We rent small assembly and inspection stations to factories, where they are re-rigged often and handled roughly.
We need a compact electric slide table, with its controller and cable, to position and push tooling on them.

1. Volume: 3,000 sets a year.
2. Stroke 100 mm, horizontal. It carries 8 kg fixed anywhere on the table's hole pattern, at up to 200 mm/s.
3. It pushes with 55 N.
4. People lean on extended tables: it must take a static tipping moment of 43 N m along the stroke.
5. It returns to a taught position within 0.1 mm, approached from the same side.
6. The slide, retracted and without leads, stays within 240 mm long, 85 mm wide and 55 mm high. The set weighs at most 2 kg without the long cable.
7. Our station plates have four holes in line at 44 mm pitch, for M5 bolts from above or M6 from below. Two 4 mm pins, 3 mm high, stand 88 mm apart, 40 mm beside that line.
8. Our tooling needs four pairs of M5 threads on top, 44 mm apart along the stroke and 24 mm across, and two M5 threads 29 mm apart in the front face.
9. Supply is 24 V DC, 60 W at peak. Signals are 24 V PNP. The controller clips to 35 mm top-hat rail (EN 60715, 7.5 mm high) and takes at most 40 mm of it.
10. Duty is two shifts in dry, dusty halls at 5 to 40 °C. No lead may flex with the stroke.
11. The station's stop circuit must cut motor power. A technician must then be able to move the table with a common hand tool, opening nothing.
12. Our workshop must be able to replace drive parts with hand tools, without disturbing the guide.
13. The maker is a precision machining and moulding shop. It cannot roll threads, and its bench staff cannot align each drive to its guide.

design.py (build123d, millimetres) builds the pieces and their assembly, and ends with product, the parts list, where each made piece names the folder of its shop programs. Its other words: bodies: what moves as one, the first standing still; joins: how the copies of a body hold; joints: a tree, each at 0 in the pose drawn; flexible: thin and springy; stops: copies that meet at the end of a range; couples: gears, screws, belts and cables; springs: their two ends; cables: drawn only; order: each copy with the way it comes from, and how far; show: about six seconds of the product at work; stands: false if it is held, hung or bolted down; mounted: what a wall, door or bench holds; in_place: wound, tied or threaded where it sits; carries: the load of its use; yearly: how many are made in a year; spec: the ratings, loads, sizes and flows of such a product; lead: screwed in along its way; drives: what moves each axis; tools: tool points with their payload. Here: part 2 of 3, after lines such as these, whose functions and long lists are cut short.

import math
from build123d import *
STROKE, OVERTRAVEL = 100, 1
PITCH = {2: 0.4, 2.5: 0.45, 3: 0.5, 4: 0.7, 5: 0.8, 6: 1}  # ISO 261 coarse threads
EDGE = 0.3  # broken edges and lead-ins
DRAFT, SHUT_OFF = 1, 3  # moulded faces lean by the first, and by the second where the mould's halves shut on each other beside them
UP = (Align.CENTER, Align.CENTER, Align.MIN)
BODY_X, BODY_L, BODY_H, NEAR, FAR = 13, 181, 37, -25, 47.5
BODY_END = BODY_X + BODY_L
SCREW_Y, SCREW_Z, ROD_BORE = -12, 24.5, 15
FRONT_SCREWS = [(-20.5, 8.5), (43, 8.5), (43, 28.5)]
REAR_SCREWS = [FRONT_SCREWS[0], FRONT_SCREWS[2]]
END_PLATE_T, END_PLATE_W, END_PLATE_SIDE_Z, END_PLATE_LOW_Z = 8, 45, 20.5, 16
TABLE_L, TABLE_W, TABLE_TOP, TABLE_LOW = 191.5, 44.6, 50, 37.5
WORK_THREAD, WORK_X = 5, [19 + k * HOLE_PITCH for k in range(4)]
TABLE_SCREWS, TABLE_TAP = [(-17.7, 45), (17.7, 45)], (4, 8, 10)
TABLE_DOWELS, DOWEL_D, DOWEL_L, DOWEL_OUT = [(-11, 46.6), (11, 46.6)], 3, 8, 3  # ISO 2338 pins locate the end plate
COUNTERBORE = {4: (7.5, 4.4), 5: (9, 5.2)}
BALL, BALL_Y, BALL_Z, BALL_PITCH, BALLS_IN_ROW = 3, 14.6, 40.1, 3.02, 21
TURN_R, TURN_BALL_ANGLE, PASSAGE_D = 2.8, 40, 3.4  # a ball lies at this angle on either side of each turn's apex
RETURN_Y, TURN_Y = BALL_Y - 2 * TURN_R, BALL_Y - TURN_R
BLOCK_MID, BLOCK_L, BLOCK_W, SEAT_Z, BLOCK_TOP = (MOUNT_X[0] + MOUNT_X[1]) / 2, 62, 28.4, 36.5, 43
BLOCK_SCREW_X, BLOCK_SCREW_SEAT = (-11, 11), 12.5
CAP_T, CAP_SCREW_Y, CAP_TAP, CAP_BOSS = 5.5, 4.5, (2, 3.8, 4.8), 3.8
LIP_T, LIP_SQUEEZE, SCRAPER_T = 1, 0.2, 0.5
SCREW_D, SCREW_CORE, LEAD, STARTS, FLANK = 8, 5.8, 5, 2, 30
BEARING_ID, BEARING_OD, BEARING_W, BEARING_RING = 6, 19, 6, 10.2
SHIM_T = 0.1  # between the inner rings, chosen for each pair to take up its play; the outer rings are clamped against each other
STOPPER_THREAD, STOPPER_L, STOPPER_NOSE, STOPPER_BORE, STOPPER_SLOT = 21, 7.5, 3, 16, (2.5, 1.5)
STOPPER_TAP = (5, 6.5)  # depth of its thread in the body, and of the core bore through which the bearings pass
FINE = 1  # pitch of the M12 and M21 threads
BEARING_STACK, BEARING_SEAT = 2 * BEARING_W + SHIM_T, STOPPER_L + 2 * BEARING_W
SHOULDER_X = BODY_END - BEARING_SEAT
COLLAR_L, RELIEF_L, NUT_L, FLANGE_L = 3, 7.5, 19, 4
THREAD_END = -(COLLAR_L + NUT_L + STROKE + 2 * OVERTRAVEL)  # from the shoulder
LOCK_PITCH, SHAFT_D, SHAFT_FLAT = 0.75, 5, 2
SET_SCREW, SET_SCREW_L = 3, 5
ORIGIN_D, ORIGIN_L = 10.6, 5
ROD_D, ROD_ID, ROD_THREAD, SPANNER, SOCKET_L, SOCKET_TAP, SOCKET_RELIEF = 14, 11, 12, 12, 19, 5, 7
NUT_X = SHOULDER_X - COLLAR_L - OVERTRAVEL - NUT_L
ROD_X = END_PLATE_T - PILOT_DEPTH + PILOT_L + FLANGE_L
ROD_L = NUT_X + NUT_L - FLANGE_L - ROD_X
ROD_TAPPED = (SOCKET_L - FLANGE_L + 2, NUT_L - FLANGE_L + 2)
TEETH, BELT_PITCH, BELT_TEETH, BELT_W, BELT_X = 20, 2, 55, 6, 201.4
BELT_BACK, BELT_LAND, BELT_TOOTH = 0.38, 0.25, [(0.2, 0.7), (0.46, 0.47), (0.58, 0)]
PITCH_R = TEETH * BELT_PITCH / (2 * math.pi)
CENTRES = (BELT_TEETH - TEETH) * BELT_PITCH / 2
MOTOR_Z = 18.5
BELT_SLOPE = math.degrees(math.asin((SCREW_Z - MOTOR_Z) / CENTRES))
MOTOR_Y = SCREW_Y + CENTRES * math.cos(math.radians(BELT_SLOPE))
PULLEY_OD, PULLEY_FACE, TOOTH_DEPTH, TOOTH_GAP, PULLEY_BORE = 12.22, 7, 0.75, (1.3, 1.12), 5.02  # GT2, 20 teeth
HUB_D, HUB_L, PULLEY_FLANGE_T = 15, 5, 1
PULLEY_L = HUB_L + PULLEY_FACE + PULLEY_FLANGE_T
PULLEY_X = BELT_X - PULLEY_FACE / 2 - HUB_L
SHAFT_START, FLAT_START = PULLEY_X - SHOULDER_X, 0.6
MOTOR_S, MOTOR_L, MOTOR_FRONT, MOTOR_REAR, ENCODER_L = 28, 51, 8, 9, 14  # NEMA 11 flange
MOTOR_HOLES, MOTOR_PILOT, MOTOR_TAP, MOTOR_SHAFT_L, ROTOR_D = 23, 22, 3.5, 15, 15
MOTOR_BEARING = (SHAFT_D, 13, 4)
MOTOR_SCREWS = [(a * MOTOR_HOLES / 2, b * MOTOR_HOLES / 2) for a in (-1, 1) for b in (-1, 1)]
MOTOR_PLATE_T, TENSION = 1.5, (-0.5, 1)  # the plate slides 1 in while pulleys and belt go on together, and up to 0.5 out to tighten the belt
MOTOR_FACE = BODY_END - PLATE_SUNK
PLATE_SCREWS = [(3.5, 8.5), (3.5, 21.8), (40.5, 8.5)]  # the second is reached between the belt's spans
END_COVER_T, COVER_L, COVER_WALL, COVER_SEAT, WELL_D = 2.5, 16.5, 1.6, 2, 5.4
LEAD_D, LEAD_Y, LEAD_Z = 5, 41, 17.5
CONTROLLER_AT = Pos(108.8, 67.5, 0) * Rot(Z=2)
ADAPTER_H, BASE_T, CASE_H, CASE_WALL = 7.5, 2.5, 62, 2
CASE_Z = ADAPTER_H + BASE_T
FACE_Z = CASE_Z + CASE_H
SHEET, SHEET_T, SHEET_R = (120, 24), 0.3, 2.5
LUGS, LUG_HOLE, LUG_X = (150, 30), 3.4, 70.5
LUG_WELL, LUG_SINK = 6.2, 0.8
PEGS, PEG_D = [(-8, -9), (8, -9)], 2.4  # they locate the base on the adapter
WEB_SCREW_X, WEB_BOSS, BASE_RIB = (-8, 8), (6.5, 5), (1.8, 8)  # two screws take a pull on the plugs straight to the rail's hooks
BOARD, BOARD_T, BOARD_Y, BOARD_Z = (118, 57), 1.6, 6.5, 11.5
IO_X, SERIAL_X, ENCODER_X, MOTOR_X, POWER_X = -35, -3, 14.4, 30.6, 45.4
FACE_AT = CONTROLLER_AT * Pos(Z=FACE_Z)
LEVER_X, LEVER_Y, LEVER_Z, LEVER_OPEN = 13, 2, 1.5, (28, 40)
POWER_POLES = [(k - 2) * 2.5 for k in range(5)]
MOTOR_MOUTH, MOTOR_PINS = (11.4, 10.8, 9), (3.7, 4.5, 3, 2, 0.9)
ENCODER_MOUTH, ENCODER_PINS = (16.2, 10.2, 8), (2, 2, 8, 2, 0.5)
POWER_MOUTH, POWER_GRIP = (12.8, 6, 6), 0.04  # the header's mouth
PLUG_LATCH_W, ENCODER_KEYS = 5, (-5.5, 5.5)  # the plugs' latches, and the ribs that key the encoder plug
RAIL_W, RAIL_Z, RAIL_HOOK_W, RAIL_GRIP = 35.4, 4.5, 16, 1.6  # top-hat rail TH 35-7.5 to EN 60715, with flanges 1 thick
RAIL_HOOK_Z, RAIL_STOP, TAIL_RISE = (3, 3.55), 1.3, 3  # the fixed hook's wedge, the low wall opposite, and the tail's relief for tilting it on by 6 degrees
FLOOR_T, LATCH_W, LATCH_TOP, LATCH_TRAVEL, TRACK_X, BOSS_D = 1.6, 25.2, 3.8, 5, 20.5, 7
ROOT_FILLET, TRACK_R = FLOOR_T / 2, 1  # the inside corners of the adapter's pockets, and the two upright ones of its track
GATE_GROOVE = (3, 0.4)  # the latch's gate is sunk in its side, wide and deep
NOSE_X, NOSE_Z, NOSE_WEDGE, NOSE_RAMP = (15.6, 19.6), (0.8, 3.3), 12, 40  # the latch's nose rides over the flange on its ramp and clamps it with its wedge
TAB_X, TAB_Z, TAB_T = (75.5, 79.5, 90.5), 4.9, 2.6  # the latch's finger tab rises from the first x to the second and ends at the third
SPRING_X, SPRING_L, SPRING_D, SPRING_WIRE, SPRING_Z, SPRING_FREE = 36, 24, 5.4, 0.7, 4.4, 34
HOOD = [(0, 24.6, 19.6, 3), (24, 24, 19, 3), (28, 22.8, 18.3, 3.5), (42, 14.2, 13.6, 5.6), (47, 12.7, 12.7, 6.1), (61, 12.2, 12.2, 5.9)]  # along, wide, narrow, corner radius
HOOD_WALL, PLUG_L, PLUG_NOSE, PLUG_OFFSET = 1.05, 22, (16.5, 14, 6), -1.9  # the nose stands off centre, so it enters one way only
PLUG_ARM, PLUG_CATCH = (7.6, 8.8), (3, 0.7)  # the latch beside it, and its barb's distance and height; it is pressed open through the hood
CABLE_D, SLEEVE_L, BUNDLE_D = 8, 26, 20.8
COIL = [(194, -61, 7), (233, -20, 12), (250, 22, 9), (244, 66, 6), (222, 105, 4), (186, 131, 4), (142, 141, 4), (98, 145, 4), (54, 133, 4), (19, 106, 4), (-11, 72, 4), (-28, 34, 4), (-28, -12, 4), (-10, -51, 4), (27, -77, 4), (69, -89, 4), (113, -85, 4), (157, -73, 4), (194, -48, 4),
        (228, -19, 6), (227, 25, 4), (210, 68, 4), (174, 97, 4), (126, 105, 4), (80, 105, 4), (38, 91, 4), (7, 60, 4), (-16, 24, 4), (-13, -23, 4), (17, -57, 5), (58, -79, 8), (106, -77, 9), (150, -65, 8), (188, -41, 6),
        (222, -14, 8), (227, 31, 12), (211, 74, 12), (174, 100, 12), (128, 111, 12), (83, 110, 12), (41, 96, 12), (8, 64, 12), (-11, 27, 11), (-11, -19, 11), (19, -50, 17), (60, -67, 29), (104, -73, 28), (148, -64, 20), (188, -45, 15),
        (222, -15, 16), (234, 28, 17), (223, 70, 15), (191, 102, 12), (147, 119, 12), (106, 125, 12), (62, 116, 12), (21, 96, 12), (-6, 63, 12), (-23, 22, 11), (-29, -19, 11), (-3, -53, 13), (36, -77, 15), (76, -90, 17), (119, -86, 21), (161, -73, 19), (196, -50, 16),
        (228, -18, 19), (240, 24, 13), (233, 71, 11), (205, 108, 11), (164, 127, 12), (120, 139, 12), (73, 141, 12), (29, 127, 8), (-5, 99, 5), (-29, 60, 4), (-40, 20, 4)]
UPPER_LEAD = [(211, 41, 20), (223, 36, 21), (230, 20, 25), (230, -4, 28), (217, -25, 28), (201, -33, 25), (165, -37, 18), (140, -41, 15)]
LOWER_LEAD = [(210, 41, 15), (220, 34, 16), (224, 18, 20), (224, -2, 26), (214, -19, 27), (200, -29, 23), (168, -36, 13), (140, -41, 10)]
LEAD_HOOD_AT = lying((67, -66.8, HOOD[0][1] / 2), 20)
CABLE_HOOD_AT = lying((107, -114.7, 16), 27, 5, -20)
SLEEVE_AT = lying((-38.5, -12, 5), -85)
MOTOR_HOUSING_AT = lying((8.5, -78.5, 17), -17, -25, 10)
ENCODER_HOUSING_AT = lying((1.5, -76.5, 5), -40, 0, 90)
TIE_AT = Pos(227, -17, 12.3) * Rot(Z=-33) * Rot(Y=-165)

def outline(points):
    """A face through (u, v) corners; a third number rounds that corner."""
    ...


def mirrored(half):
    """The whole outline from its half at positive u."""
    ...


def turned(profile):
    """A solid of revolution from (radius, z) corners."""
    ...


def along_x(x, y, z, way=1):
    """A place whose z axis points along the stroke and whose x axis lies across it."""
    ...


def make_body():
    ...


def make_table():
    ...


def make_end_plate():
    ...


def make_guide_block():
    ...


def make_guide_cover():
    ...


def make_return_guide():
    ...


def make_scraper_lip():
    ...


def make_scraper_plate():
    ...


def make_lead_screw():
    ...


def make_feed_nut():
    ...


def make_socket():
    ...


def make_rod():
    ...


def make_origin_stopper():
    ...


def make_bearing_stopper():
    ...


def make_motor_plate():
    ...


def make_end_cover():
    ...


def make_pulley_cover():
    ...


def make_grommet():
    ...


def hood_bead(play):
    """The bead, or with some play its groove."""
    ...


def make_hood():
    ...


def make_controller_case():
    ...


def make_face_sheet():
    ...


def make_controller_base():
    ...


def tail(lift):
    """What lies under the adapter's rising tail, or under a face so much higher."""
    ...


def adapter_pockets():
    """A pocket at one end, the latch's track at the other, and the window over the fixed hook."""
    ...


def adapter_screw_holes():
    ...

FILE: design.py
def make_rail_adapter():
    rail, (tip, root) = RAIL_W / 2, RAIL_HOOK_Z
    with BuildPart() as adapter:
        with BuildSketch(Plane.XY.offset(ADAPTER_H)):
            RectangleRounded(*LUGS, 3)
        extrude(amount=-ADAPTER_H, taper=DRAFT)
        extrude(Plane.XZ * outline([(-rail - 0.1, 0), (-rail, RAIL_Z), (rail + 0.4, RAIL_Z), (rail + 0.5, RAIL_Z - RAIL_STOP), (TRACK_X - 0.5, 0)]), LUGS[1], both=True, mode=Mode.SUBTRACT)
        with BuildSketch():  # the slot for the latch's nose
            with Locations((rail - 1, 0)):
                Rectangle(NOSE_X[1] + LATCH_TRAVEL + 1.5 - rail, RAIL_HOOK_W + 0.8, align=(Align.MIN, Align.CENTER))
        extrude(amount=RAIL_Z, taper=DRAFT, mode=Mode.SUBTRACT)
        add(adapter_pockets(), mode=Mode.SUBTRACT)
        extrude(Plane.XZ * outline([(-rail - 0.2, 0.5), (-rail + RAIL_GRIP, tip - 0.8), (-rail + RAIL_GRIP, tip), (-rail, root), (-rail - 0.2, root)]), RAIL_HOOK_W / 2, both=True)
        with BuildSketch(Plane.XY.offset(FLOOR_T)):  # the spring's seat
            with Locations((SPRING_X + SPRING_L + 0.8, 0)):
                Rectangle(1.6, SPRING_D - 0.2)
            with Locations((SPRING_X + SPRING_L + 5, 0)):
                Rectangle(8, 1.4)
        extrude(amount=ADAPTER_H - FLOOR_T - 0.3, taper=0.6)
        with Locations((-LUG_X, 0, FLOOR_T), (LUG_X, 0, FLOOR_T)):
            Cone(BOSS_D / 2, BOSS_D / 2 - 0.1, ADAPTER_H - FLOOR_T, align=UP)
        with Locations(*[(x, y, ADAPTER_H) for x, y in PEGS]):
            add(turned([(0, 0), (PEG_D / 2, 0), (PEG_D / 2, 1.6), (PEG_D / 2 - 0.4, 2), (0, 2)]))
        add([tail(0), adapter_screw_holes()], mode=Mode.SUBTRACT)
    return adapter.part


def latch_top():
    """The latch's upper face: the nose's wedge, and the crank to the finger tab."""
    tip = (NOSE_X[0], NOSE_Z[1])
    return [tip, (tip[0] + (LATCH_TOP - tip[1]) / math.tan(math.radians(NOSE_WEDGE)), LATCH_TOP), (TAB_X[0], LATCH_TOP), (TAB_X[1], TAB_Z + TAB_T)]


def make_rail_latch():
    (nose, heel), (sole, tip), side, lane, shoulder = NOSE_X, NOSE_Z, LATCH_W / 2, SPRING_D / 2 + 0.3, TRACK_X + 0.5
    rest, pulled = LUG_X + BOSS_D / 2, LUG_X - math.sqrt((BOSS_D / 2) ** 2 - lane ** 2) - LATCH_TRAVEL
    (rise, level, end), low, top = TAB_X, FLOOR_T + 0.05, latch_top()[-1][1]
    ramp = [(nose, tip - 0.2), (nose + (tip - 0.2 - sole) / math.tan(math.radians(NOSE_RAMP)), sole), (heel, sole), (heel + 0.2, low)]
    flipped = lambda half: outline([(u, v, *r) for v, u, *r in mirrored(half)])
    with BuildPart() as latch:
        extrude(Plane.XZ * outline([*ramp, (rise + 2, low), (level + 1.5, TAB_Z), (end + 1, TAB_Z), (end + 1, top), *latch_top()[::-1]]), side + 1, both=True)
        extrude(flipped([(RAIL_HOOK_W / 2, nose - 1), (RAIL_HOOK_W / 2, shoulder), (side, shoulder), (side, rise), (8.5, level + 2), (13, end - 2.5, 2.5), (8, end, 2.5)]), top + 1, mode=Mode.INTERSECT)
        chamfer(latch.edges().filter_by(Axis.X).group_by(SortBy.LENGTH)[-1].group_by(Axis.Z)[0], ROOT_FILLET)  # clears the corners of the track
        with Locations((SPRING_X, side, 0)):  # the gate's groove
            Box(GATE_GROOVE[0], 2 * GATE_GROOVE[1], top, align=UP, mode=Mode.SUBTRACT)
        extrude(flipped([(lane, SPRING_X), (lane, pulled), (BOSS_D / 2 + 0.3, pulled), (BOSS_D / 2 + 0.3, rest)]), top, mode=Mode.SUBTRACT)
        with BuildSketch(Plane.XY.offset(LATCH_TOP)):  # ribs fill the track, carry the finger tab and hold the spring
            with Locations(*[(level, way * 7.5) for way in (-1, 1)]):
                Rectangle(level - shoulder - 0.5, 1.4, align=(Align.MAX, Align.CENTER))
            add(flipped([(lane + 1.4, SPRING_X - 1.6), (lane + 1.4, SPRING_X + SPRING_L), (lane, SPRING_X + SPRING_L), (lane, SPRING_X)]))
        extrude(amount=ADAPTER_H - LATCH_TOP - 0.2, taper=DRAFT)
    return latch.part


def make_latch_spring():
    with BuildPart() as spring:
        Cylinder(SPRING_D / 2, SPRING_L, align=UP)
        Hole(SPRING_D / 2 - SPRING_WIRE)
    return spring.part


def make_controller_board():
    with BuildPart() as board:
        Box(*BOARD, BOARD_T, align=(Align.CENTER, Align.MIN, Align.MIN))
    return board.part


# Bought parts


def make_screw(kind, d, length):
    head_d, head_h, key = {"cap": {2.5: (4.5, 2.5, 2), 3: (5.5, 3, 2.5), 4: (7, 4, 3), 5: (8.5, 5, 4)}, "button": {3: (5.7, 1.65, 2)},
                           "pan": {2: (4, 1.6, 0), 2.5: (5, 2.1, 0), 2.9: (5.5, 2.4, 0)}}[kind][d]
    r, tip = head_d / 2, 0.12 * d
    crown = [(r, 0.9 * head_h), (0.9 * r, head_h)] if kind == "cap" else [(r, 0.3 * head_h), (0.85 * r, 0.7 * head_h), (0.55 * r, head_h)]
    with BuildPart() as screw:
        add(turned([(0, -length), (d / 2 - tip, -length), (d / 2, tip - length), (d / 2, 0), (r, 0), *crown, (0, head_h)]))
        with BuildSketch(Plane.XY.offset(head_h)):
            if key:
                RegularPolygon(key / 2, 6, major_radius=False)
            else:
                Rectangle(r, 0.22 * d)
                Rectangle(0.22 * d, r)
        extrude(amount=-0.55 * head_h, mode=Mode.SUBTRACT)
    return screw.part


def make_set_screw():
    with BuildPart() as screw:
        add(turned([(0, -SET_SCREW_L), (SET_SCREW / 2 - EDGE, -SET_SCREW_L), (SET_SCREW / 2, EDGE - SET_SCREW_L), (SET_SCREW / 2, 0), (0, 0)]))
        with BuildSketch():
            RegularPolygon(0.75, 6, major_radius=False)
        extrude(amount=-2, mode=Mode.SUBTRACT)
    return screw.part


def make_dowel():
    with BuildPart() as dowel:
        Cylinder(DOWEL_D / 2, DOWEL_L, align=UP)
        chamfer(dowel.edges().filter_by(GeomType.CIRCLE), EDGE)
    return dowel.part


def make_pulley():
    r, hub, bore, teeth_end = PULLEY_OD / 2, HUB_D / 2, PULLEY_BORE / 2, HUB_L + PULLEY_FACE
    with BuildPart() as pulley:  # z = 0 is the hub's end
        add(turned([(bore + 0.2, 0), (hub, 0), (hub, HUB_L), (r, HUB_L), (r, teeth_end), (hub, teeth_end), (hub, PULLEY_L), (bore, PULLEY_L), (bore, 0.2)]))
        with BuildSketch(Plane.XY.offset(HUB_L)):
            with PolarLocations(r, TEETH):
                add(outline([(0.3, TOOTH_GAP[0] / 2), (-TOOTH_DEPTH, TOOTH_GAP[1] / 2, 0.5), (-TOOTH_DEPTH, -TOOTH_GAP[1] / 2, 0.5), (0.3, -TOOTH_GAP[0] / 2)]))
        extrude(amount=PULLEY_FACE, mode=Mode.SUBTRACT)
        with Locations(*[Pos(Z=HUB_L / 2) * Rot(Z=turn) * Rot(Y=90) for turn in (0, 90)]):
            Cylinder(SET_SCREW / 2, HUB_D, align=UP, mode=Mode.SUBTRACT)
    return pulley.part


def make_ring(bore, outside, width):
    with BuildPart() as ring:
        Cylinder(outside / 2, width, align=UP)
        Hole(bore / 2)
    return ring.part


def make_bearing_outer():
    r, race, shield, w = BEARING_OD / 2, BEARING_OD / 2 - 1.3, BEARING_RING / 2 + 0.1, BEARING_W
    return turned([(race, 0), (r - EDGE, 0), (r, EDGE), (r, w - EDGE), (r - EDGE, w), (race, w), (race, w - EDGE), (shield, w - EDGE), (shield, EDGE), (race, EDGE)])


def make_lock_nut():
    with BuildPart() as nut:
        with BuildSketch():
            RegularPolygon(5, 6, major_radius=False)
        extrude(amount=3)
        add(turned([(3, 0), (4.9, 0), (6, 0.7), (6, 2.3), (4.9, 3), (3, 3)]), mode=Mode.INTERSECT)
    return nut.part


def make_ball():
    with BuildPart() as ball:
        Sphere(BALL / 2)
    return ball.part


def make_belt():
    def point(s, out):  # so far along the pitch line from the top of the screw pulley, and so far outside it
        half, s = divmod(s, BELT_TEETH * BELT_PITCH / 2)
        a, r = max(s - CENTRES, 0) / PITCH_R, PITCH_R + out
        u, v = min(s, CENTRES) + r * math.sin(a), r * math.cos(a)
        return (CENTRES - u, -v) if half else (u, v)

    tooth = [(-u, h) for u, h in reversed(BELT_TOOTH)] + BELT_TOOTH
    with BuildPart() as belt:
        with BuildSketch():
            with Locations((CENTRES / 2, 0)):
                SlotCenterToCenter(CENTRES, 2 * (PITCH_R + BELT_BACK))
            Polygon(*[point((k + 0.5) * BELT_PITCH + u, -BELT_LAND - h) for k in range(BELT_TEETH) for u, h in tooth][::-1], align=None, mode=Mode.SUBTRACT)
        extrude(amount=BELT_W / 2, both=True)
    return belt.part


def motor_length(top, length):
    with BuildPart() as block:
        with Locations((0, 0, top - length)):
            Box(MOTOR_S, MOTOR_S, length, align=UP)
        chamfer(block.edges().filter_by(Axis.Z), 1.5)
    return block.part


def make_motor_caps():
    _, seat, width = MOTOR_BEARING
    with BuildPart() as caps:  # z = 0 is the flange's face
        add([motor_length(0, MOTOR_FRONT), motor_length(MOTOR_REAR - MOTOR_L, MOTOR_REAR)])
        Cylinder(MOTOR_PILOT / 2, 2, align=UP)
        Hole(SHAFT_D / 2 + 0.5)
        with Locations((0, 0, -MOTOR_L / 2)):
            Cylinder(12.5, MOTOR_L - 2 * width - 2, mode=Mode.SUBTRACT)
            Cylinder(seat / 2, MOTOR_L - 2, mode=Mode.SUBTRACT)
        with Locations(*MOTOR_SCREWS):
            Cylinder(2.5 / 2, 2 * MOTOR_TAP, mode=Mode.SUBTRACT)
    return caps.part


def make_motor_stator():
    stack = MOTOR_L - MOTOR_FRONT - MOTOR_REAR
    with BuildPart() as stator:
        add(motor_length(-MOTOR_FRONT, stack))
        with BuildSketch():
            Circle(12.3)
            Circle(ROTOR_D / 2 + 1, mode=Mode.SUBTRACT)
            with PolarLocations(10, 8):
                Rectangle(6, 2.6, mode=Mode.SUBTRACT)
            Circle(ROTOR_D / 2 + 0.15)
            with PolarLocations(8, 8, 22.5):
                Rectangle(2, 1.4)
        extrude(amount=-MOTOR_L, mode=Mode.SUBTRACT)
    return stator.part


def make_motor_windings():
    stack = MOTOR_L - MOTOR_FRONT - MOTOR_REAR
    with BuildPart() as windings:
        for k in range(8):
            with BuildSketch(Plane.YZ.rotated((0, 0, 45 * k)).offset(ROTOR_D / 2 + 1.3)):
                with Locations((0, -MOTOR_FRONT - stack / 2)):
                    RectangleRounded(6.4, stack + 4, 2)
                    Rectangle(2.6, stack, mode=Mode.SUBTRACT)
            extrude(amount=3)
    return windings.part


def make_motor_rotor():
    stack = MOTOR_L - MOTOR_FRONT - MOTOR_REAR
    with BuildPart() as rotor:
        add(turned([(0, -MOTOR_L - 7), (SHAFT_D / 2, -MOTOR_L - 7), (SHAFT_D / 2, MOTOR_SHAFT_L - EDGE), (SHAFT_D / 2 - EDGE, MOTOR_SHAFT_L), (0, MOTOR_SHAFT_L)]))
        with Locations((0, 0, -MOTOR_FRONT - stack / 2)):
            Cylinder(ROTOR_D / 2, stack)
            Cylinder(ROTOR_D, 2, mode=Mode.SUBTRACT)
            Cylinder(ROTOR_D / 2 - 0.8, 2)
        with Locations((0, 0, -MOTOR_L / 2)):  # the shoulders for both bearings
            Cylinder(SHAFT_D / 2 + 0.8, MOTOR_L - 2 * MOTOR_BEARING[2] - 2)
        with Locations((0, 0, -MOTOR_L - 6)):  # the code disc
            Cylinder(10, 0.6)
        with Locations((SHAFT_FLAT, 0, PULLEY_X + FLAT_START - MOTOR_FACE)):
            Box(2, SHAFT_D, MOTOR_SHAFT_L, align=(Align.MIN, Align.CENTER, Align.MIN), mode=Mode.SUBTRACT)
        with Locations((0, 0, MOTOR_SHAFT_L)):  # the screwdriver's slot
            Box(0.8, SHAFT_D, 2, mode=Mode.SUBTRACT)
    return rotor.part


def make_encoder():
    with BuildPart() as encoder:
        add(motor_length(-MOTOR_L, ENCODER_L))
        with Locations((0, 0, -MOTOR_L - 9)):
            Cylinder(12, 9, align=UP, mode=Mode.SUBTRACT)
        with Locations((0, 10, -MOTOR_L - 6)):  # the fork that reads the disc
            Box(6, 5, 6)
            Cylinder(6, 1.4, mode=Mode.SUBTRACT)
    return encoder.part


def shrouded(width, near, low, high, mouth, pins):
    """A right-angle header on the board, z = 0 at the case's face: its mouth (wide, narrow, deep) looks up, with pins (pitch, row pitch, count, rows, side)."""
    mid = (near + BOARD_Y) / 2
    with BuildPart() as header:
        with Locations((0, mid, low)):
            Box(width, BOARD_Y - near, high - low, align=UP)
        with Locations((0, mid, high - mouth[2])):
            Box(*mouth, align=UP, mode=Mode.SUBTRACT)
            with GridLocations(*pins[:4]):
                Box(pins[4], pins[4], mouth[2] - 2, align=UP)
    return header.part


def make_io_header():
    with BuildPart() as header:
        add(shrouded(33, -1.5, -11, 3.5, (19, 5.6, 6), (1.27, 2.54, 13, 2, 0.4)))
        with Locations((0, -1, -1)):  # the key notch
            Box(6, 2, 6, align=UP, mode=Mode.SUBTRACT)
        for way in (1, -1):
            with Locations((way * 15.5, 3, -1)):
                Box(3, 10, 6, align=UP, mode=Mode.SUBTRACT)
            extrude(Plane.XZ.offset(1.5) * outline([(way * u, z) for u, z in ((9.5, 3.5), (14, 3.5), (14, 7.5), (13.2, 8.5), (11.4, 8.5))]), 7, (0, 1, 0))
            with Locations((way * 13.5, LEVER_Y, -1)):
                Box(7, 4, 12, align=UP, mode=Mode.SUBTRACT)
        with Locations(*[Pos(way * LEVER_X, LEVER_Y, LEVER_Z) * Rot(X=90) for way in (1, -1)]):
            Cylinder(0.6, 5)
    return header.part


def make_io_lever():
    with BuildPart() as lever:  # upright, about the pin that it snaps onto
        extrude(Plane.XZ * outline([(-1.8, -1.8, 1), (1.6, -1.8, 1), (1.6, 11), (2.8, 14.5), (-2.6, 14.5), (-2.6, 13.2), (-1, 12.6), (-1, 8.5), (-2, 7.9), (-1.8, 6.5)]), 1.9, both=True)
        Cylinder(0.6, 5, rotation=(90, 0, 0), mode=Mode.SUBTRACT)
        Box(0.9, 5, 2, align=(Align.CENTER, Align.CENTER, Align.MAX), mode=Mode.SUBTRACT)
    return lever.part


def make_serial_jack():
    top = 1
    with BuildPart() as jack:  # 8P8C to IEC 60603-7
        with Locations((0, BOARD_Y, top)):
            Box(15.2, 11.8, 16, align=(Align.CENTER, Align.MAX, Align.MAX))
        extrude(Plane.XY.offset(top) * outline(mirrored([(2, -4.7), (2, -3.3), (3.1, -3.3), (3.1, -1.6), (5.95, -1.6), (5.95, 5.3)])), 12, (0, 0, -1), mode=Mode.SUBTRACT)
        with Locations((0, 4.8, top - 12)):
            with GridLocations(1.02, 1, 8, 1):
                Box(0.4, 1.2, 8, align=UP)
    return jack.part


def make_encoder_header():
    with BuildPart() as header:
        add(shrouded(17.6, -5, -11, 2.5, ENCODER_MOUTH, ENCODER_PINS))
        with Locations((-8, BOARD_Y - 0.3, 2.5), (8, BOARD_Y - 0.3, 2.5)):
            Box(1.6, 0.6, 1.2, align=UP)
        extrude(Plane.YZ * outline([(BOARD_Y, 1), (BOARD_Y + 0.7, 1), (BOARD_Y + 0.7, 1.4), (BOARD_Y, 2.5)]), PLUG_LATCH_W / 2, both=True)  # the catch for the plug's latch
        with Locations(*[(x, BOARD_Y, 2.5 - ENCODER_MOUTH[2]) for x in ENCODER_KEYS]):
            Box(1.2, 2, ENCODER_MOUTH[2], align=UP, mode=Mode.SUBTRACT)
    return header.part


def make_motor_header():
    with BuildPart() as header:
        add(shrouded(13, -5.5, -12, 2, MOTOR_MOUTH, MOTOR_PINS))
        with Locations((0, -6.6, -8)):  # the channel that takes the plug's latch, and keys it
            Box(PLUG_LATCH_W + 2, 2.2, 10, align=UP)
        with Locations((0, -5.4, 2 - MOTOR_MOUTH[2])):
            Box(PLUG_LATCH_W + 0.4, 3, MOTOR_MOUTH[2], align=UP, mode=Mode.SUBTRACT)
        with Locations((0, -7.3, -3.2)):  # the window for its barb
            Box(PLUG_LATCH_W + 0.4, 1, 2.3, align=UP, mode=Mode.SUBTRACT)
    return header.part


def make_power_header():
    return shrouded(14.4, -1.5, -10, 0, POWER_MOUTH, (2.5, 1, 5, 1, 0.8))


def make_power_plug():
    mid = (BOARD_Y - 1.5) / 2
    with BuildPart() as plug:
        extrude(Plane.YZ * outline([(-1.5, 0), (7.5, 0), (7.5, 12.5, 0.5), (3, 12.5), (0.8, 10), (-1.5, 10, 0.5)]), 6.7, both=True)
        with Locations((0, mid, -5.8)):
            Box(POWER_MOUTH[0] + POWER_GRIP, POWER_MOUTH[1] + POWER_GRIP, 5.8, align=UP)
        with Locations(*[(x, 0, 0) for x in POWER_POLES]):
            with Locations((0, mid, -5.8)):
                Box(0.8, 0.8, 5, align=UP, mode=Mode.SUBTRACT)
            with Locations((0, 6.1, 5)):  # the wire's way in
                Cylinder(1, 8, align=UP, mode=Mode.SUBTRACT)
            with Locations((0, -0.3, 7)):  # the test hole
                Cylinder(0.7, 4, align=UP, mode=Mode.SUBTRACT)
        add(make_power_buttons(), mode=Mode.SUBTRACT)
        with Locations(*[(x + 1.25, -1.5, 0) for x in POWER_POLES[:-1]]):
            Cylinder(0.3, 11, align=UP, mode=Mode.SUBTRACT)
    return plug.part


def make_power_buttons():
    with BuildPart() as buttons:
        with Locations(*[(x, 3.3, 8.5) for x in POWER_POLES]):
            Box(2.1, 2.8, 5, align=UP)
        with Locations((0, 3.3, 13)):
            Box(14, 0.7, 1, align=UP, mode=Mode.SUBTRACT)
    return buttons.part


def hooded_housing():
    """The body of a twelve-pole connector, grooved for the hood."""
    _, wide, narrow, r = HOOD[0]
    with BuildPart() as housing:
        with BuildSketch():
            RectangleRounded(wide - 2 * HOOD_WALL - 0.1, narrow - 2 * HOOD_WALL - 0.1, r - HOOD_WALL)
        extrude(amount=PLUG_L, taper=0.7)
        add(hood_bead(0.2), mode=Mode.SUBTRACT)
    return housing.part


def make_cable_plug():
    (inner, outer), (catch, barb), long = PLUG_ARM, PLUG_CATCH, PLUG_NOSE[2]
    with BuildPart() as plug:
        add(hooded_housing())
        with Locations((PLUG_OFFSET, 0, -long)):
            Box(*PLUG_NOSE, align=UP)
            with GridLocations(2.5, 5, 6, 2):
                Box(1, 1, 5, align=UP, mode=Mode.SUBTRACT)
        with Locations(((inner + outer) / 2, 0, 0)):  # the latch springs from the floor of a pocket
            Box(outer - inner + 2, PLUG_LATCH_W + 1, long, align=UP, mode=Mode.SUBTRACT)
        extrude(Plane.XZ * outline([(inner, long), (inner, 0.5 - long), (outer - 0.2, 0.5 - long), (outer + barb, -catch - 0.4), (outer + barb, -catch), (outer, -catch), (outer, long)]), PLUG_LATCH_W / 2, both=True)
    return plug.part


def make_lead_socket():
    (wide, narrow, long), outer = PLUG_NOSE, PLUG_ARM[1]
    with BuildPart() as socket:
        add(hooded_housing())
        with Locations((PLUG_OFFSET, 0, 0)):
            Box(wide + 0.2, narrow + 0.2, long + 0.2, align=UP, mode=Mode.SUBTRACT)
        Box(outer + 0.1, PLUG_LATCH_W + 0.4, long + 0.2, align=(Align.MIN, Align.CENTER, Align.MIN), mode=Mode.SUBTRACT)
        with Locations((outer, 0, PLUG_CATCH[0] - 0.1)):  # the window for the barb
            Box(6, PLUG_LATCH_W + 0.4, long - PLUG_CATCH[0], align=UP, mode=Mode.SUBTRACT)
        with Locations((PLUG_OFFSET, 0, 2)):
            with GridLocations(2.5, 5, 6, 2):
                Box(0.8, 0.8, 5, align=UP)
    return socket.part


def crimp_housing(length, mouth, pins, latch, keys=()):
    """The plug for a header's mouth and pins; latch is its outline out from the side and along the plug, keys are ribs beside it."""
    wide, narrow, deep = mouth
    side = narrow / 2 - 0.1
    with BuildPart() as housing:  # the wires enter at z = 0
        Box(wide - 0.2, 2 * side, length, align=UP)
        extrude(Plane.YZ * Pos(side, 0) * outline(latch), PLUG_LATCH_W / 2, both=True)
        for x in keys:
            with Locations((x, side, 0)):
                Box(1, 1.4, length, align=UP)
        with Locations((0, 0, length - deep + 1.5)):
            with GridLocations(*pins[:4]):
                Box(1.8 * pins[4], 1.8 * pins[4], deep, align=UP, mode=Mode.SUBTRACT)
    return housing.part


def make_motor_plug():
    return crimp_housing(14, MOTOR_MOUTH, MOTOR_PINS, [(0, 14), (0, 12.5), (1, 12.5), (1, 0), (2, 0), (2, 8), (2.6, 8), (2, 10), (2, 14)])


def make_encoder_plug():
    return crimp_housing(11, ENCODER_MOUTH, ENCODER_PINS, [(0, 0), (2.3, 0), (2.3, 5.4), (1.3, 5.4), (0.85, 4.6), (1.55, 4.6), (1.55, 1), (0, 1)], ENCODER_KEYS)


def make_cable_tie():
    r, strap, width, head = BUNDLE_D / 2, 1.2, 3.6, (6.4, 6.2, 4.6)
    with BuildPart() as tie:
        with BuildSketch(Plane.XZ):
            Circle(r + strap)
            Circle(r, mode=Mode.SUBTRACT)
        extrude(amount=width / 2, both=True)
        with Locations(Rot(Y=-125) * Pos(Z=r + 0.3)):
            Box(*head, align=UP)
    return tie.part


def ball_places():
    """Two circuits: a loaded row, a returning row, and two balls in each turn."""
    row = [BLOCK_MID + (k - (BALLS_IN_ROW - 1) / 2) * BALL_PITCH for k in range(BALLS_IN_ROW)]
    out, across = TURN_R * math.cos(math.radians(TURN_BALL_ANGLE)), TURN_R * math.sin(math.radians(TURN_BALL_ANGLE))
    straight = [(x, side * y, BALL_Z) for side in (-1, 1) for y in (BALL_Y, RETURN_Y) for x in row]
    return straight + [(BLOCK_MID + way * (BLOCK_L / 2 + out), side * (TURN_Y + k * across), BALL_Z) for way in (-1, 1) for side in (-1, 1) for k in (-1, 1)]


SCREW_AT = along_x(SHOULDER_X, SCREW_Y, SCREW_Z) * Rot(Z=180 + 180 / TEETH - BELT_SLOPE)
MOTOR_AT = along_x(MOTOR_FACE, MOTOR_Y, MOTOR_Z)
ROTOR_AT = MOTOR_AT * Rot(Z=270 - BELT_SLOPE)
NUT_AT = SCREW_AT * Pos(Z=NUT_X - SHOULDER_X) * Rot(Z=(NUT_X - SHOULDER_X - THREAD_END - LEAD / STARTS / 2) * 360 / LEAD)
PULLEYS_AT = [SCREW_AT * Pos(Z=SHAFT_START), ROTOR_AT * Pos(Z=PULLEY_X - MOTOR_FACE)]
SET_SCREWS_AT = [place * Rot(Z=turn) * Pos(seat + SET_SCREW_L, 0, HUB_L / 2) * Rot(Y=90) for place in PULLEYS_AT for turn, seat in ((0, SHAFT_FLAT), (90, SHAFT_D / 2))]
BLOCK_ENDS = [Location(Plane((BLOCK_MID + way * BLOCK_L / 2, 0, BALL_Z), x_dir=(0, way, 0), z_dir=(way, 0, 0))) for way in (-1, 1)]
LEVERS_AT = [FACE_AT * Pos(IO_X + way * LEVER_X, LEVER_Y, LEVER_Z) * Rot(Z=90 - way * 90) * Rot(Y=angle) for way, angle in zip((-1, 1), LEVER_OPEN)]
SCRAPER_Z = CAP_T + LIP_T - LIP_SQUEEZE

if __name__ == "__main__":
    ball, return_guide, guide_cover, scraper_lip, scraper_plate = make_ball(), make_return_guide(), make_guide_cover(), make_scraper_lip(), make_scraper_plate()
    pulley, dowel, set_screw, hood, io_lever = make_pulley(), make_dowel(), make_set_screw(), make_hood(), make_io_lever()
    bearing_inner, bearing_outer, motor_bearing = make_ring(BEARING_ID, BEARING_RING, BEARING_W), make_bearing_outer(), make_ring(*MOTOR_BEARING)
    guide_screw, block_screw, table_screw, cover_screw = make_screw("pan", 2, 10), make_screw("cap", 5, 30), make_screw("cap", 4, 10), make_screw("pan", 2.5, 8)
    motor_screw, plate_screw, adapter_screw, web_screw = make_screw("cap", 2.5, 4), make_screw("button", 3, 6), make_screw("pan", 2.9, 6.5), make_screw("pan", 2.9, 9.5)
    assembly = Compound(children=[
        Pos(X=BODY_X) * make_body(),  # Body-1
        Pos(X=END_PLATE_T) * make_table(),  # Table-1
        Location() * make_end_plate(),  # End plate-1
        *[along_x(END_PLATE_T - DOWEL_OUT, y, z) * dowel for y, z in TABLE_DOWELS],  # Dowel
        *[along_x(COUNTERBORE[4][1], y, z, -1) * table_screw for y, z in TABLE_SCREWS],  # Table screw
        along_x(COUNTERBORE[5][1], SCREW_Y, SCREW_Z, -1) * make_screw("cap", 5, 12),  # Rod screw-1
        Pos(X=BLOCK_MID) * make_guide_block(),  # Guide block-1
        *[Pos(BLOCK_MID + x, 0, BLOCK_SCREW_SEAT) * Rot(X=180) * block_screw for x in BLOCK_SCREW_X],  # Block screw
        *[Pos(*place) * ball for place in ball_places()],  # Ball
        *[end * Pos(X=u) * return_guide for end in BLOCK_ENDS for u in (-TURN_Y, TURN_Y)],  # Return guide
        *[end * guide_cover for end in BLOCK_ENDS],  # Guide cover
        *[end * Pos(Z=CAP_T) * scraper_lip for end in BLOCK_ENDS],  # Scraper lip
        *[end * Pos(Z=SCRAPER_Z) * scraper_plate for end in BLOCK_ENDS],  # Scraper plate
        *[end * Pos(u, 0, SCRAPER_Z + SCRAPER_T) * guide_screw for end in BLOCK_ENDS for u in (-CAP_SCREW_Y, CAP_SCREW_Y)],  # Guide screw
        SCREW_AT * make_lead_screw(),  # Lead screw-1
        NUT_AT * make_feed_nut(),  # Feed nut-1
        along_x(ROD_X, SCREW_Y, SCREW_Z) * make_rod(),  # Rod-1
        along_x(ROD_X - FLANGE_L + SOCKET_L, SCREW_Y, SCREW_Z, -1) * make_socket(),  # Socket-1
        SCREW_AT * Pos(Z=THREAD_END) * Rot(X=180) * make_origin_stopper(),  # Origin stopper-1
        SCREW_AT * Pos(Z=THREAD_END - ORIGIN_L) * Rot(X=180) * make_screw("cap", 3, 8),  # Stopper screw-1
        *[SCREW_AT * Pos(Z=z) * bearing_inner for z in (0, BEARING_W + SHIM_T)],  # Bearing inner ring
        *[SCREW_AT * Pos(Z=z) * bearing_outer for z in (0, BEARING_W)],  # Bearing outer ring
        SCREW_AT * Pos(Z=BEARING_W) * make_ring(BEARING_ID + 0.1, 10, SHIM_T),  # Shim ring-1
        SCREW_AT * Pos(Z=BEARING_STACK) * make_lock_nut(),  # Lock nut-1
        along_x(BODY_END - STOPPER_L, SCREW_Y, SCREW_Z) * make_bearing_stopper(),  # Bearing stopper-1
        *[place * pulley for place in PULLEYS_AT],  # Pulley
        *[place * set_screw for place in SET_SCREWS_AT],  # Set screw
        along_x(BELT_X, SCREW_Y, SCREW_Z) * Rot(Z=-BELT_SLOPE) * make_belt(),  # Belt-1
        MOTOR_AT * make_motor_caps(),  # Motor caps-1
        MOTOR_AT * make_motor_stator(),  # Motor stator-1
        MOTOR_AT * make_motor_windings(),  # Motor windings-1
        *[MOTOR_AT * Pos(Z=z) * motor_bearing for z in (-1 - MOTOR_BEARING[2], 1 - MOTOR_L)],  # Motor bearing
        ROTOR_AT * make_motor_rotor(),  # Motor rotor-1
        MOTOR_AT * make_encoder(),  # Encoder-1
        along_x(MOTOR_FACE, 0, 0) * make_motor_plate(),  # Motor plate-1

        *[MOTOR_AT * Pos(u, v, MOTOR_PLATE_T) * motor_screw for u, v in MOTOR_SCREWS],  # Motor screw
        *[along_x(MOTOR_FACE + MOTOR_PLATE_T, y, z) * plate_screw for y, z in PLATE_SCREWS],  # Plate screw
        Pos(X=BODY_X) * make_end_cover(),  # End cover-1
        Pos(X=BODY_END) * make_pulley_cover(),  # Pulley cover-1
        Pos(BODY_END, 0, LEAD_Z) * make_grommet(),  # Grommet-1
        *[along_x(BODY_X - END_COVER_T + 1, y, z, -1) * cover_screw for y, z in FRONT_SCREWS],  # Cover screw
        *[along_x(BODY_END + COVER_SEAT, y, z) * cover_screw for y, z in REAR_SCREWS],  # Cover screw
        *[place * hood for place in (LEAD_HOOD_AT, CABLE_HOOD_AT)],  # Hood
        LEAD_HOOD_AT * make_lead_socket(),  # Lead socket-1
        CABLE_HOOD_AT * make_cable_plug(),  # Cable plug-1
        SLEEVE_AT * make_ring(CABLE_D, CABLE_D + 1, SLEEVE_L),  # Cable sleeve-1
        MOTOR_HOUSING_AT * make_motor_plug(),  # Motor plug-1
        ENCODER_HOUSING_AT * make_encoder_plug(),  # Encoder plug-1
        TIE_AT * make_cable_tie(),  # Cable tie-1
        CONTROLLER_AT * make_controller_case(),  # Controller case-1
        CONTROLLER_AT * make_controller_base(),  # Controller base-1
        CONTROLLER_AT * Pos(Z=FACE_Z - SHEET_T) * make_face_sheet(),  # Face sheet-1
        CONTROLLER_AT * make_rail_adapter(),  # Rail adapter-1
        CONTROLLER_AT * make_rail_latch(),  # Rail latch-1
        CONTROLLER_AT * along_x(SPRING_X, 0, SPRING_Z) * make_latch_spring(),  # Latch spring-1
        *[CONTROLLER_AT * Pos(x, 0, CASE_Z - LUG_SINK) * adapter_screw for x in (-LUG_X, LUG_X)],  # Adapter screw
        *[CONTROLLER_AT * Pos(x, 0, RAIL_Z) * Rot(X=180) * web_screw for x in WEB_SCREW_X],  # Web screw
        CONTROLLER_AT * Pos(0, BOARD_Y + BOARD_T, BOARD_Z) * Rot(X=90) * make_controller_board(),  # Controller board-1
        FACE_AT * Pos(X=IO_X) * make_io_header(),  # IO header-1
        *[place * io_lever for place in LEVERS_AT],  # IO header lever
        FACE_AT * Pos(X=SERIAL_X) * make_serial_jack(),  # Serial jack-1
        FACE_AT * Pos(X=ENCODER_X) * make_encoder_header(),  # Encoder header-1
        FACE_AT * Pos(X=MOTOR_X) * make_motor_header(),  # Motor header-1
        FACE_AT * Pos(X=POWER_X) * make_power_header(),  # Power header-1
        FACE_AT * Pos(X=POWER_X) * make_power_plug(),  # Power plug-1
        FACE_AT * Pos(X=POWER_X) * make_power_buttons(),  # Power plug buttons-1
    ])


def copies(name, first, last):
    return [f"{name}-{k}" for k in range(first, last + 1)]


def spot(place, *point):
    return [round(v, 2) for v in (place * Pos(*point)).position]


def heading(place, *way):
    return [round(v, 3) for v in (place * Pos(*way)).position - place.position]


def cable(d, finish, start, points, end):
    """A cable at rest from one (point, direction) through smooth points to another."""
    line = [start[0], *points, end[0]]
    ways = [start[1], *[list((Vector(*b) - Vector(*a)).normalized()) for a, b in zip(line, line[2:])], end[1]]
    return {"d": d, "finish": finish, "through": [["frame", list(p), way] for p, way in zip(line, ways)]}


def motor_lead(level, loop):
    """From the motor's back round into the channel, along it, out through the grommet and into the hooded socket."""
    z, back, bend = LEAD_Z + level * LEAD_D / 2, MOTOR_FACE - MOTOR_L - ENCODER_L, 3 * LEAD_D + 0.5
    inside = [((back, LEAD_Y - 2 * bend, z), (-1, 0, 0)), ((back - 3, LEAD_Y - 2 * bend, z), (-1, 0, 0)), ((back - 3 - bend, LEAD_Y - bend, z), (0, 1, 0)), ((back - 3, LEAD_Y, z), (1, 0, 0))]
    inward = heading(LEAD_HOOD_AT, 0, 0, -1)
    lead = cable(LEAD_D, "#ece7dc plastic", ((BODY_END + 8, LEAD_Y, z), (1, 0, 0)), loop, (spot(LEAD_HOOD_AT, -level * LEAD_D / 2, 0, HOOD[-1][0]), inward))
    lead["through"] = [["frame", list(p), list(way)] for p, way in inside] + lead["through"] + [["frame", spot(LEAD_HOOD_AT, -level * LEAD_D / 2, 0, PLUG_L), inward]]
    return lead


def actuator_cable():
    out, onward = heading(CABLE_HOOD_AT, 0, 0, 1), heading(SLEEVE_AT, 0, 0, 1)
    coil = cable(CABLE_D, "#ece7dc plastic", (spot(CABLE_HOOD_AT, 0, 0, HOOD[-1][0]), out), COIL, (spot(SLEEVE_AT, 0, 0, 0), onward))
    coil["through"] = [["frame", spot(CABLE_HOOD_AT, 0, 0, PLUG_L), out], *coil["through"], ["frame", spot(SLEEVE_AT, 0, 0, SLEEVE_L - 4), onward]]
    return coil


def core(colour, d, at_sleeve, housing, at_housing):
    return cable(d, f"{colour} plastic", (spot(SLEEVE_AT, *at_sleeve, SLEEVE_L - 4), heading(SLEEVE_AT, 0, 0, 1)), [], (spot(housing, *at_housing, 0), heading(housing, 0, 0, 1)))


def motor_cavity(pole):
    """Poles 1 to 3 lie beside the motor plug's latch."""
    row, column = divmod(pole - 1, MOTOR_PINS[2])
    return MOTOR_PINS[0] * (column - 1), MOTOR_PINS[1] * (0.5 - row)


def encoder_cavity(pole):
    """The even poles lie beside the encoder plug's latch."""
    column, row = divmod(pole - 1, ENCODER_PINS[3])
    return ENCODER_PINS[0] * ((ENCODER_PINS[2] - 1) / 2 - column), ENCODER_PINS[1] * (row - 0.5)


def thread(male, d, pitch, start, end):
    return {"male": male, "d": d, "pitch": pitch, "from": list(start), "to": list(end)}


MOTOR = "hybrid stepper motor NEMA 11, 28 x 51, 24 V 1.5 A, 0.12 N m, slotted D shaft 5 x 15, with incremental encoder 800 pulses, line driver outputs"
IO_HEADER = "latching box header, 26 poles, 1.27 mm, right angle"
POWER_PLUG = "spring-cage terminal plug, 5 poles, 2.5 mm, 4 A"
RESIN, WHITE, NICKEL = "PC-ABS V0", "#f1efec plastic", "nickel"
FORWARD, BACKWARD, ABOVE, BELOW = [-1, 0, 0], [1, 0, 0], [0, 0, 1], [0, 0, -1]
STRAIGHT_BALLS = 4 * BALLS_IN_ROW
MOTOR_CORES = {4: "#e8703a", 6: "#5cc08a", 5: "#d8c060", 2: "#1f4fc0", 1: "#7a3528", 3: "#c0281e"}  # by pole of CN2: 1 and 4 phase A, 3 and 2 phase B, 5 and 6 spare
ENCODER_CORES = {1: "#7a3528", 2: "black", 5: "#c0281e", 6: "black", 7: "#e8703a", 8: "black", 9: "grey"}  # by pole of CN3: 5 V, 0 V, A, /A, B, /B, screen


def put(names, way, travel):
    return {"put": [names] if isinstance(names, str) else names, "from": way, "travel": travel}


def guide_end(k, way):
    """Closes one end of the guide block with a cover, in whose greased pockets the turning balls and return guides lie."""
    inward = [-v for v in way]
    return [{"group": f"guide cover {k}", "steps": [{"put": [f"Guide cover-{k}"]}, put(copies("Ball", STRAIGHT_BALLS + 4 * k - 3, STRAIGHT_BALLS + 4 * k), inward, 10),
                                                    put(copies("Return guide", 2 * k - 1, 2 * k), inward, 10)]},
            put(f"@guide cover {k}", way, 25), put(f"Scraper lip-{k}", way, 20), put(f"Scraper plate-{k}", way, 20), put(copies("Guide screw", 2 * k - 1, 2 * k), way, 25)]


product = {
    "name": "Electric slide table, 100 mm stroke, with step motor controller",
    "yearly": 3000,
    "pieces": {
        "Body": {"folder": "body", "material": "aluminium 6063-T6", "finish": "#e6e6e8 anodised aluminium",
                 "threads": [thread(False, STOPPER_THREAD, FINE, (BODY_L, SCREW_Y, SCREW_Z), (BODY_L - STOPPER_TAP[0], SCREW_Y, SCREW_Z))]},
        "Table": {"folder": "table", "material": "stainless steel 420", "finish": NICKEL},
        "Guide block": {"folder": "guide_block", "material": "stainless steel 420", "finish": "ground steel"},
        "End plate": {"folder": "end_plate", "material": "aluminium 6061-T6", "finish": "#e6e6e8 anodised aluminium"},
        "Return guide": {"folder": "return_guide", "material": "acetal (POM)", "finish": "black plastic"},
        "Guide cover": {"folder": "guide_cover", "material": "PA6-GF30", "finish": "black plastic"},
        "Scraper lip": {"folder": "scraper_lip", "material": "rubber NBR", "finish": "black rubber"},
        "Scraper plate": {"folder": "scraper_plate", "material": "stainless steel 304", "finish": "stainless steel"},
        "Lead screw": {"folder": "lead_screw", "material": "stainless steel 420", "finish": "blackened steel",
                       "threads": [thread(True, BEARING_ID, LOCK_PITCH, (0, 0, SHAFT_START), (0, 0, BEARING_STACK - 1))]},
        "Feed nut": {"folder": "feed_nut", "material": "phosphor bronze", "finish": "bronze", "threads": [thread(True, ROD_THREAD, FINE, (0, 0, 0), (0, 0, NUT_L - FLANGE_L - 2))]},
        "Rod": {"folder": "rod", "material": "stainless steel 304", "finish": "stainless steel",
                "threads": [thread(False, ROD_THREAD, FINE, (0, 0, 0), (0, 0, ROD_TAPPED[0])), thread(False, ROD_THREAD, FINE, (0, 0, ROD_L), (0, 0, ROD_L - ROD_TAPPED[1]))]},
        "Socket": {"folder": "socket", "material": "free-cutting steel 11SMnPb30", "finish": NICKEL, "threads": [thread(True, ROD_THREAD, FINE, (0, 0, 0), (0, 0, SOCKET_L - FLANGE_L - 2))]},
        "Origin stopper": {"folder": "origin_stopper", "material": "free-cutting steel 11SMnPb30", "finish": NICKEL},
        "Bearing stopper": {"folder": "bearing_stopper", "material": "free-cutting steel 11SMnPb30", "finish": NICKEL, "threads": [thread(True, STOPPER_THREAD, FINE, (0, 0, STOPPER_NOSE), (0, 0, STOPPER_L))]},
        "Motor plate": {"folder": "motor_plate", "material": "steel DC01", "finish": "zinc steel"},
        "End cover": {"folder": "end_cover", "material": RESIN, "finish": WHITE},
        "Pulley cover": {"folder": "pulley_cover", "material": RESIN, "finish": WHITE},
        "Grommet": {"folder": "grommet", "material": "TPE", "finish": "#6b6866 plastic"},
        "Hood": {"folder": "hood", "material": "TPE", "finish": "#968b8b plastic"},
        "Controller case": {"folder": "controller_case", "material": RESIN, "finish": WHITE},
        "Controller base": {"folder": "controller_base", "material": RESIN, "finish": WHITE},
        "Face sheet": {"folder": "face_sheet", "material": "PET", "finish": "#2f6df0 plastic"},
        "Rail adapter": {"folder": "rail_adapter", "material": RESIN, "finish": WHITE},
        "Rail latch": {"folder": "rail_latch", "material": "acetal (POM)", "finish": WHITE},
        "Latch spring": {"folder": "latch_spring", "material": "stainless steel 304", "finish": "stainless steel"},
        "Controller board": {"folder": "controller_board", "material": "FR4", "finish": "green plastic"},
        "Ball": {"bought": "BALL 3"},
        "Bearing inner ring": {"bought": "BEARING 626"},
        "Bearing outer ring": {"bought": "BEARING 626"},
        "Shim ring": {"bought": "shim ring 6 x 10 x 0.1, steel", "material": "steel", "finish": "steel", "grams": 0.04},
        "Lock nut": {"bought": "ISO4035 M6x0.75"},
        "Table screw": {"bought": "ISO4762 M4x10"},
        "Rod screw": {"bought": "ISO4762 M5x12"},
        "Block screw": {"bought": "ISO4762 M5x30"},
        "Guide screw": {"bought": "ISO7045 M2x10"},
        "Stopper screw": {"bought": "ISO4762 M3x8"},
        "Dowel": {"bought": "ISO2338 3x8"},
        "Pulley": {"bought": "timing pulley GT2, 20 teeth, 6 mm belt, bore 5, short hub", "material": "aluminium", "finish": "aluminium", "grams": 4,
                   "threads": [thread(False, SET_SCREW, PITCH[SET_SCREW], (u * HUB_D / 2, v * HUB_D / 2, HUB_L / 2), (u * SHAFT_FLAT, v * SHAFT_FLAT, HUB_L / 2)) for u, v in ((1, 0), (0, 1))]},
        "Set screw": {"bought": "ISO4026 M3x5"},
        "Motor screw": {"bought": "ISO4762 M2.5x4"},
        "Plate screw": {"bought": "ISO7380 M3x6"},
        "Cover screw": {"bought": "ISO7045 M2.5x8"},
        "Adapter screw": {"bought": "TAPPING 2.9x6.5"},
        "Web screw": {"bought": "TAPPING 2.9x9.5"},
        "Belt": {"bought": "timing belt GT2, 6 wide, endless, 110 long, 55 teeth", "material": "rubber", "finish": "black rubber", "grams": 0.8, "flexible": True},
        "Motor caps": {"bought": MOTOR, "material": "die-cast aluminium", "finish": "aluminium", "grams": 25, "threads": [thread(False, 2.5, PITCH[2.5], (u, v, 0), (u, v, -MOTOR_TAP)) for u, v in MOTOR_SCREWS]},
        "Motor stator": {"bought": MOTOR, "material": "laminated steel", "finish": "black paint", "grams": 98},
        "Motor windings": {"bought": MOTOR, "material": "copper", "finish": "copper", "grams": 24},
        "Motor bearing": {"bought": MOTOR, "material": "steel", "finish": "steel", "grams": 2.4},
        "Motor rotor": {"bought": MOTOR, "material": "steel", "finish": "ground steel", "grams": 48},
        "Encoder": {"bought": MOTOR, "material": "PBT", "finish": "black plastic", "grams": 10},
        "Lead socket": {"bought": "keyed cable connector socket, 12 poles, 2.5 mm, 3 A", "material": "PBT", "finish": "black plastic", "grams": 6},
        "Cable plug": {"bought": "keyed latching cable connector plug, 12 poles, 2.5 mm, 3 A", "material": "PBT", "finish": "black plastic", "grams": 7},
        "Cable sleeve": {"bought": "heat-shrink sleeve 8 x 26", "material": "polyolefin", "finish": "#9a9ca6 plastic", "grams": 0.5},
        "Motor plug": {"bought": "keyed latching crimp housing plug, 6 poles, 3.7 mm, 7 A", "material": "PA66", "finish": "#f4efe0 plastic", "grams": 2},
        "Encoder plug": {"bought": "keyed latching crimp housing plug, 16 poles, 2 mm, 3 A", "material": "PA66", "finish": "#f4efe8 plastic", "grams": 2},
        "Cable tie": {"bought": "cable tie 3.6 x 140, nylon, 180 N", "material": "pa66", "finish": "natural white nylon", "grams": 0.7, "flexible": True},
        "IO header": {"bought": IO_HEADER, "material": "PBT", "finish": "black plastic", "grams": 4},
        "IO header lever": {"bought": IO_HEADER, "material": "PBT", "finish": "black plastic", "grams": 0.3},
        "Serial jack": {"bought": "modular jack RJ45, shielded, right angle", "material": "PBT", "finish": NICKEL, "inside": "black plastic", "grams": 4},
        "Encoder header": {"bought": "shrouded header, 16 poles, 2 mm, right angle, 3 A", "material": "PA66", "finish": "white plastic", "grams": 2},
        "Motor header": {"bought": "shrouded header, 6 poles, 3.7 mm, right angle, 7 A", "material": "PA66", "finish": "#f4efe0 plastic", "grams": 2},
        "Power header": {"bought": "terminal header, 5 poles, 2.5 mm, right angle, 4 A", "material": "PA66", "finish": "#3f9468 plastic", "grams": 1},
        "Power plug": {"bought": POWER_PLUG, "material": "PA66", "finish": "#6cc392 plastic", "grams": 3},
        "Power plug buttons": {"bought": POWER_PLUG, "material": "PA66", "finish": "#f08326 plastic", "grams": 0.2},
    },
    "bodies": {
        "frame": ["Body-1"],
        "table": ["Table-1", "End plate-1", "Dowel-1", "Dowel-2", "Table screw-1", "Table screw-2", "Rod screw-1", "Socket-1", "Rod-1", "Feed nut-1"],
        "screw": ["Lead screw-1", "Origin stopper-1", "Stopper screw-1", "Bearing inner ring-1", "Bearing inner ring-2", "Shim ring-1", "Lock nut-1", "Pulley-1", "Set screw-1", "Set screw-2"],
        "rotor": ["Motor rotor-1", "Pulley-2", "Set screw-3", "Set screw-4"],
        "latch": ["Rail latch-1"],
    },
    "joins": [
        *[[name, "Table-1", "press"] for name in copies("Dowel", 1, 2)],
        # Medium-strength adhesive locks the threads that turn or carry reversing torque, and the bearing stopper, which clamps the outer rings.
        *[[*pair, "glue"] for pair in (("Lock nut-1", "Lead screw-1"), ("Stopper screw-1", "Lead screw-1"), *[(f"Set screw-{k}", f"Pulley-{(k + 1) // 2}") for k in range(1, 5)],
                                       ("Feed nut-1", "Rod-1"), ("Socket-1", "Rod-1"), ("Bearing stopper-1", "Body-1"))],
        ["Grommet-1", "Pulley cover-1", "snap"],
        ["Hood-1", "Lead socket-1", "snap"], ["Hood-2", "Cable plug-1", "snap"],
        ["Controller case-1", "Controller base-1", "snap"], ["Face sheet-1", "Controller case-1", "glue"],
        *[[name, "Controller board-1", "solder"] for name in ("IO header-1", "Serial jack-1", "Encoder header-1", "Motor header-1", "Power header-1")],
        ["Power plug-1", "Power header-1", "press"],  # its contact springs hold it, and it pulls out by hand
        *[[name, "IO header-1", "snap"] for name in copies("IO header lever", 1, 2)],
    ],
    "joints": [
        {"name": "stroke", "type": "slide", "on": "frame", "moves": "table", "at": [BLOCK_MID, 0, BALL_Z], "axis": FORWARD, "range": [-OVERTRAVEL, STROKE + OVERTRAVEL]},
        {"name": "screw", "type": "hinge", "on": "frame", "moves": "screw", "at": [SHOULDER_X + BEARING_W, SCREW_Y, SCREW_Z], "axis": BACKWARD},
        {"name": "motor", "type": "hinge", "on": "frame", "moves": "rotor", "at": [MOTOR_FACE, MOTOR_Y, MOTOR_Z], "axis": BACKWARD},
        {"name": "rail latch", "type": "slide", "on": "frame", "moves": "latch", "at": spot(CONTROLLER_AT, SPRING_X, 0, SPRING_Z), "axis": heading(CONTROLLER_AT, 1, 0, 0), "range": [0, LATCH_TRAVEL]},
    ],
    "stops": [
        {"joint": "stroke", "at": -OVERTRAVEL, "between": ["Feed nut-1", "Lead screw-1"]},
        {"joint": "stroke", "at": STROKE + OVERTRAVEL, "between": ["Feed nut-1", "Origin stopper-1"]},
        *[{"joint": "rail latch", "at": at, "between": ["Rail latch-1", "Rail adapter-1"]} for at in (0, LATCH_TRAVEL)],
    ],
    "couples": [
        {"follows": "screw", "drive": "stroke", "ratio": 360 / LEAD, "between": ["Lead screw-1", "Feed nut-1"], "starts": STARTS},
        {"follows": "motor", "drive": "screw", "ratio": 1, "between": ["Pulley-2", "Pulley-1"], "belt": "Belt-1"},
    ],
    # 0.12 N m through the 1:1 belt and the 5 mm lead at 55% efficiency stalls at 83 N; 2400 rpm make 200 mm/s.
    "drives": [{"joint": "stroke", "by": ["Motor stator-1", "Motor rotor-1"], "rated": 55, "peak": 80, "speed": 200, "brake": False}],
    "tools": [{"on": "Table-1", "at": [sum(WORK_X) / 4, 0, TABLE_TOP], "payload_kg": 8}],
    "springs": [{"copy": "Latch spring-1", "from": ["latch", spot(CONTROLLER_AT, SPRING_X, 0, SPRING_Z)], "to": ["frame", spot(CONTROLLER_AT, SPRING_X + SPRING_L, 0, SPRING_Z)]}],
    # Rails, all from the user's 24 V DC supply through the power plug CN1 (4 A a pole):
    #   M24V, 2.5 A at peak: fuse, then the switch that the stop input EMG holds closed, then both H-bridges.
    #   C24V, 0.15 A: fuse and step-down converter to 5 V, 0.4 A (encoder, teaching box); from that 3.3 V, 0.15 A (logic).
    #   COM+ and COM-, 24 V, 0.2 A, from the PLC through CN5 and a fuse: the isolated side of 11 inputs (4 mA, on above 10 V) and 13 outputs (10 mA), both PNP.
    # Motor, 1.5 A a phase: two H-bridges, CN2, motor plug, actuator cable, cable plug, lead socket, upper lead.
    # Encoder, 5 V with the twisted pairs A, /A and B, /B in a screen that is grounded at CN3: line receiver, CN3, encoder plug, actuator cable, cable plug, lead socket, lower lead.
    # The stop button is the machine's, wired to EMG; opening it takes the supply off the bridges. There is no brake or fan; BK RLS feeds CN3's brake pole.
    "cables": [
        motor_lead(1, UPPER_LEAD), motor_lead(-1, LOWER_LEAD), actuator_cable(),
        *[core(colour, 1.5, (-1.8 * (k % 2) - 0.4, 1.7 * (k // 2 - 1)), MOTOR_HOUSING_AT, motor_cavity(pole)) for k, (pole, colour) in enumerate(MOTOR_CORES.items())],
        *[core(colour, 1.2, (1.2 + 1.3 * (k % 2), 0.7 * (3 - k)), ENCODER_HOUSING_AT, encoder_cavity(pole)) for k, (pole, colour) in enumerate(ENCODER_CORES.items())],
    ],
    "order": [
        {"put": ["Body-1"]},
        {"group": "feed", "steps": [
            {"put": ["Lead screw-1"]},
            put(["Bearing inner ring-1", "Bearing outer ring-1"], BACKWARD, 35), put("Shim ring-1", BACKWARD, 30),
            put(["Bearing inner ring-2", "Bearing outer ring-2"], BACKWARD, 30), put("Lock nut-1", BACKWARD, 25),
            {**put("Feed nut-1", FORWARD, 130), "lead": LEAD, "at": [NUT_X, SCREW_Y, SCREW_Z]},
            put("Origin stopper-1", FORWARD, 10), put("Stopper screw-1", FORWARD, 15), put("Rod-1", FORWARD, 135), put("Socket-1", FORWARD, 20)]},
        put("@feed", BACKWARD, 195), put("Bearing stopper-1", BACKWARD, 25),
        {"group": "guide", "steps": [
            {"put": ["Table-1"]}, put(copies("Dowel", 1, 2), FORWARD, 10),
            {"group": "block", "steps": [{"put": ["Guide block-1"]}, *guide_end(2, BACKWARD)]}, put("@block", FORWARD, 90),
            # The table's own raceways take the loaded balls, which are fed in from the front through a tube.
            *[put([f"Ball-{row * BALLS_IN_ROW + k}" for row in range(4)], FORWARD, BLOCK_L + 20) for k in range(BALLS_IN_ROW, 0, -1)],
            *guide_end(1, FORWARD)]},
        put("@guide", ABOVE, 20), put(copies("Block screw", 1, 2), BELOW, 45),
        put("End cover-1", FORWARD, 15), put(copies("Cover screw", 1, 3), FORWARD, 15),
        put("End plate-1", FORWARD, 15), put(copies("Table screw", 1, 2), FORWARD, 20), put("Rod screw-1", FORWARD, 20),
        {"group": "motor", "steps": [
            {"put": ["Motor caps-1", "Motor stator-1", "Motor windings-1", "Motor bearing-1", "Motor bearing-2", "Motor rotor-1", "Encoder-1"]},
            put("Motor plate-1", BACKWARD, 20), put(copies("Motor screw", 1, 4), BACKWARD, 15)]},
        put("@motor", BACKWARD, 75),
        # The belt is looped round the two loose pulleys, and all three go on together; the motor is then drawn aside by its hub, and its plate clamped.
        {"group": "belt drive", "steps": [{"put": ["Pulley-1", "Pulley-2"]}, {"put": ["Belt-1"], "in_place": "wound"}]}, put("@belt drive", BACKWARD, 20),
        *[put(f"Set screw-{k + 1}", heading(place, 0, 0, 1), 10) for k, place in enumerate(SET_SCREWS_AT)], put(copies("Plate screw", 1, 3), BACKWARD, 20),
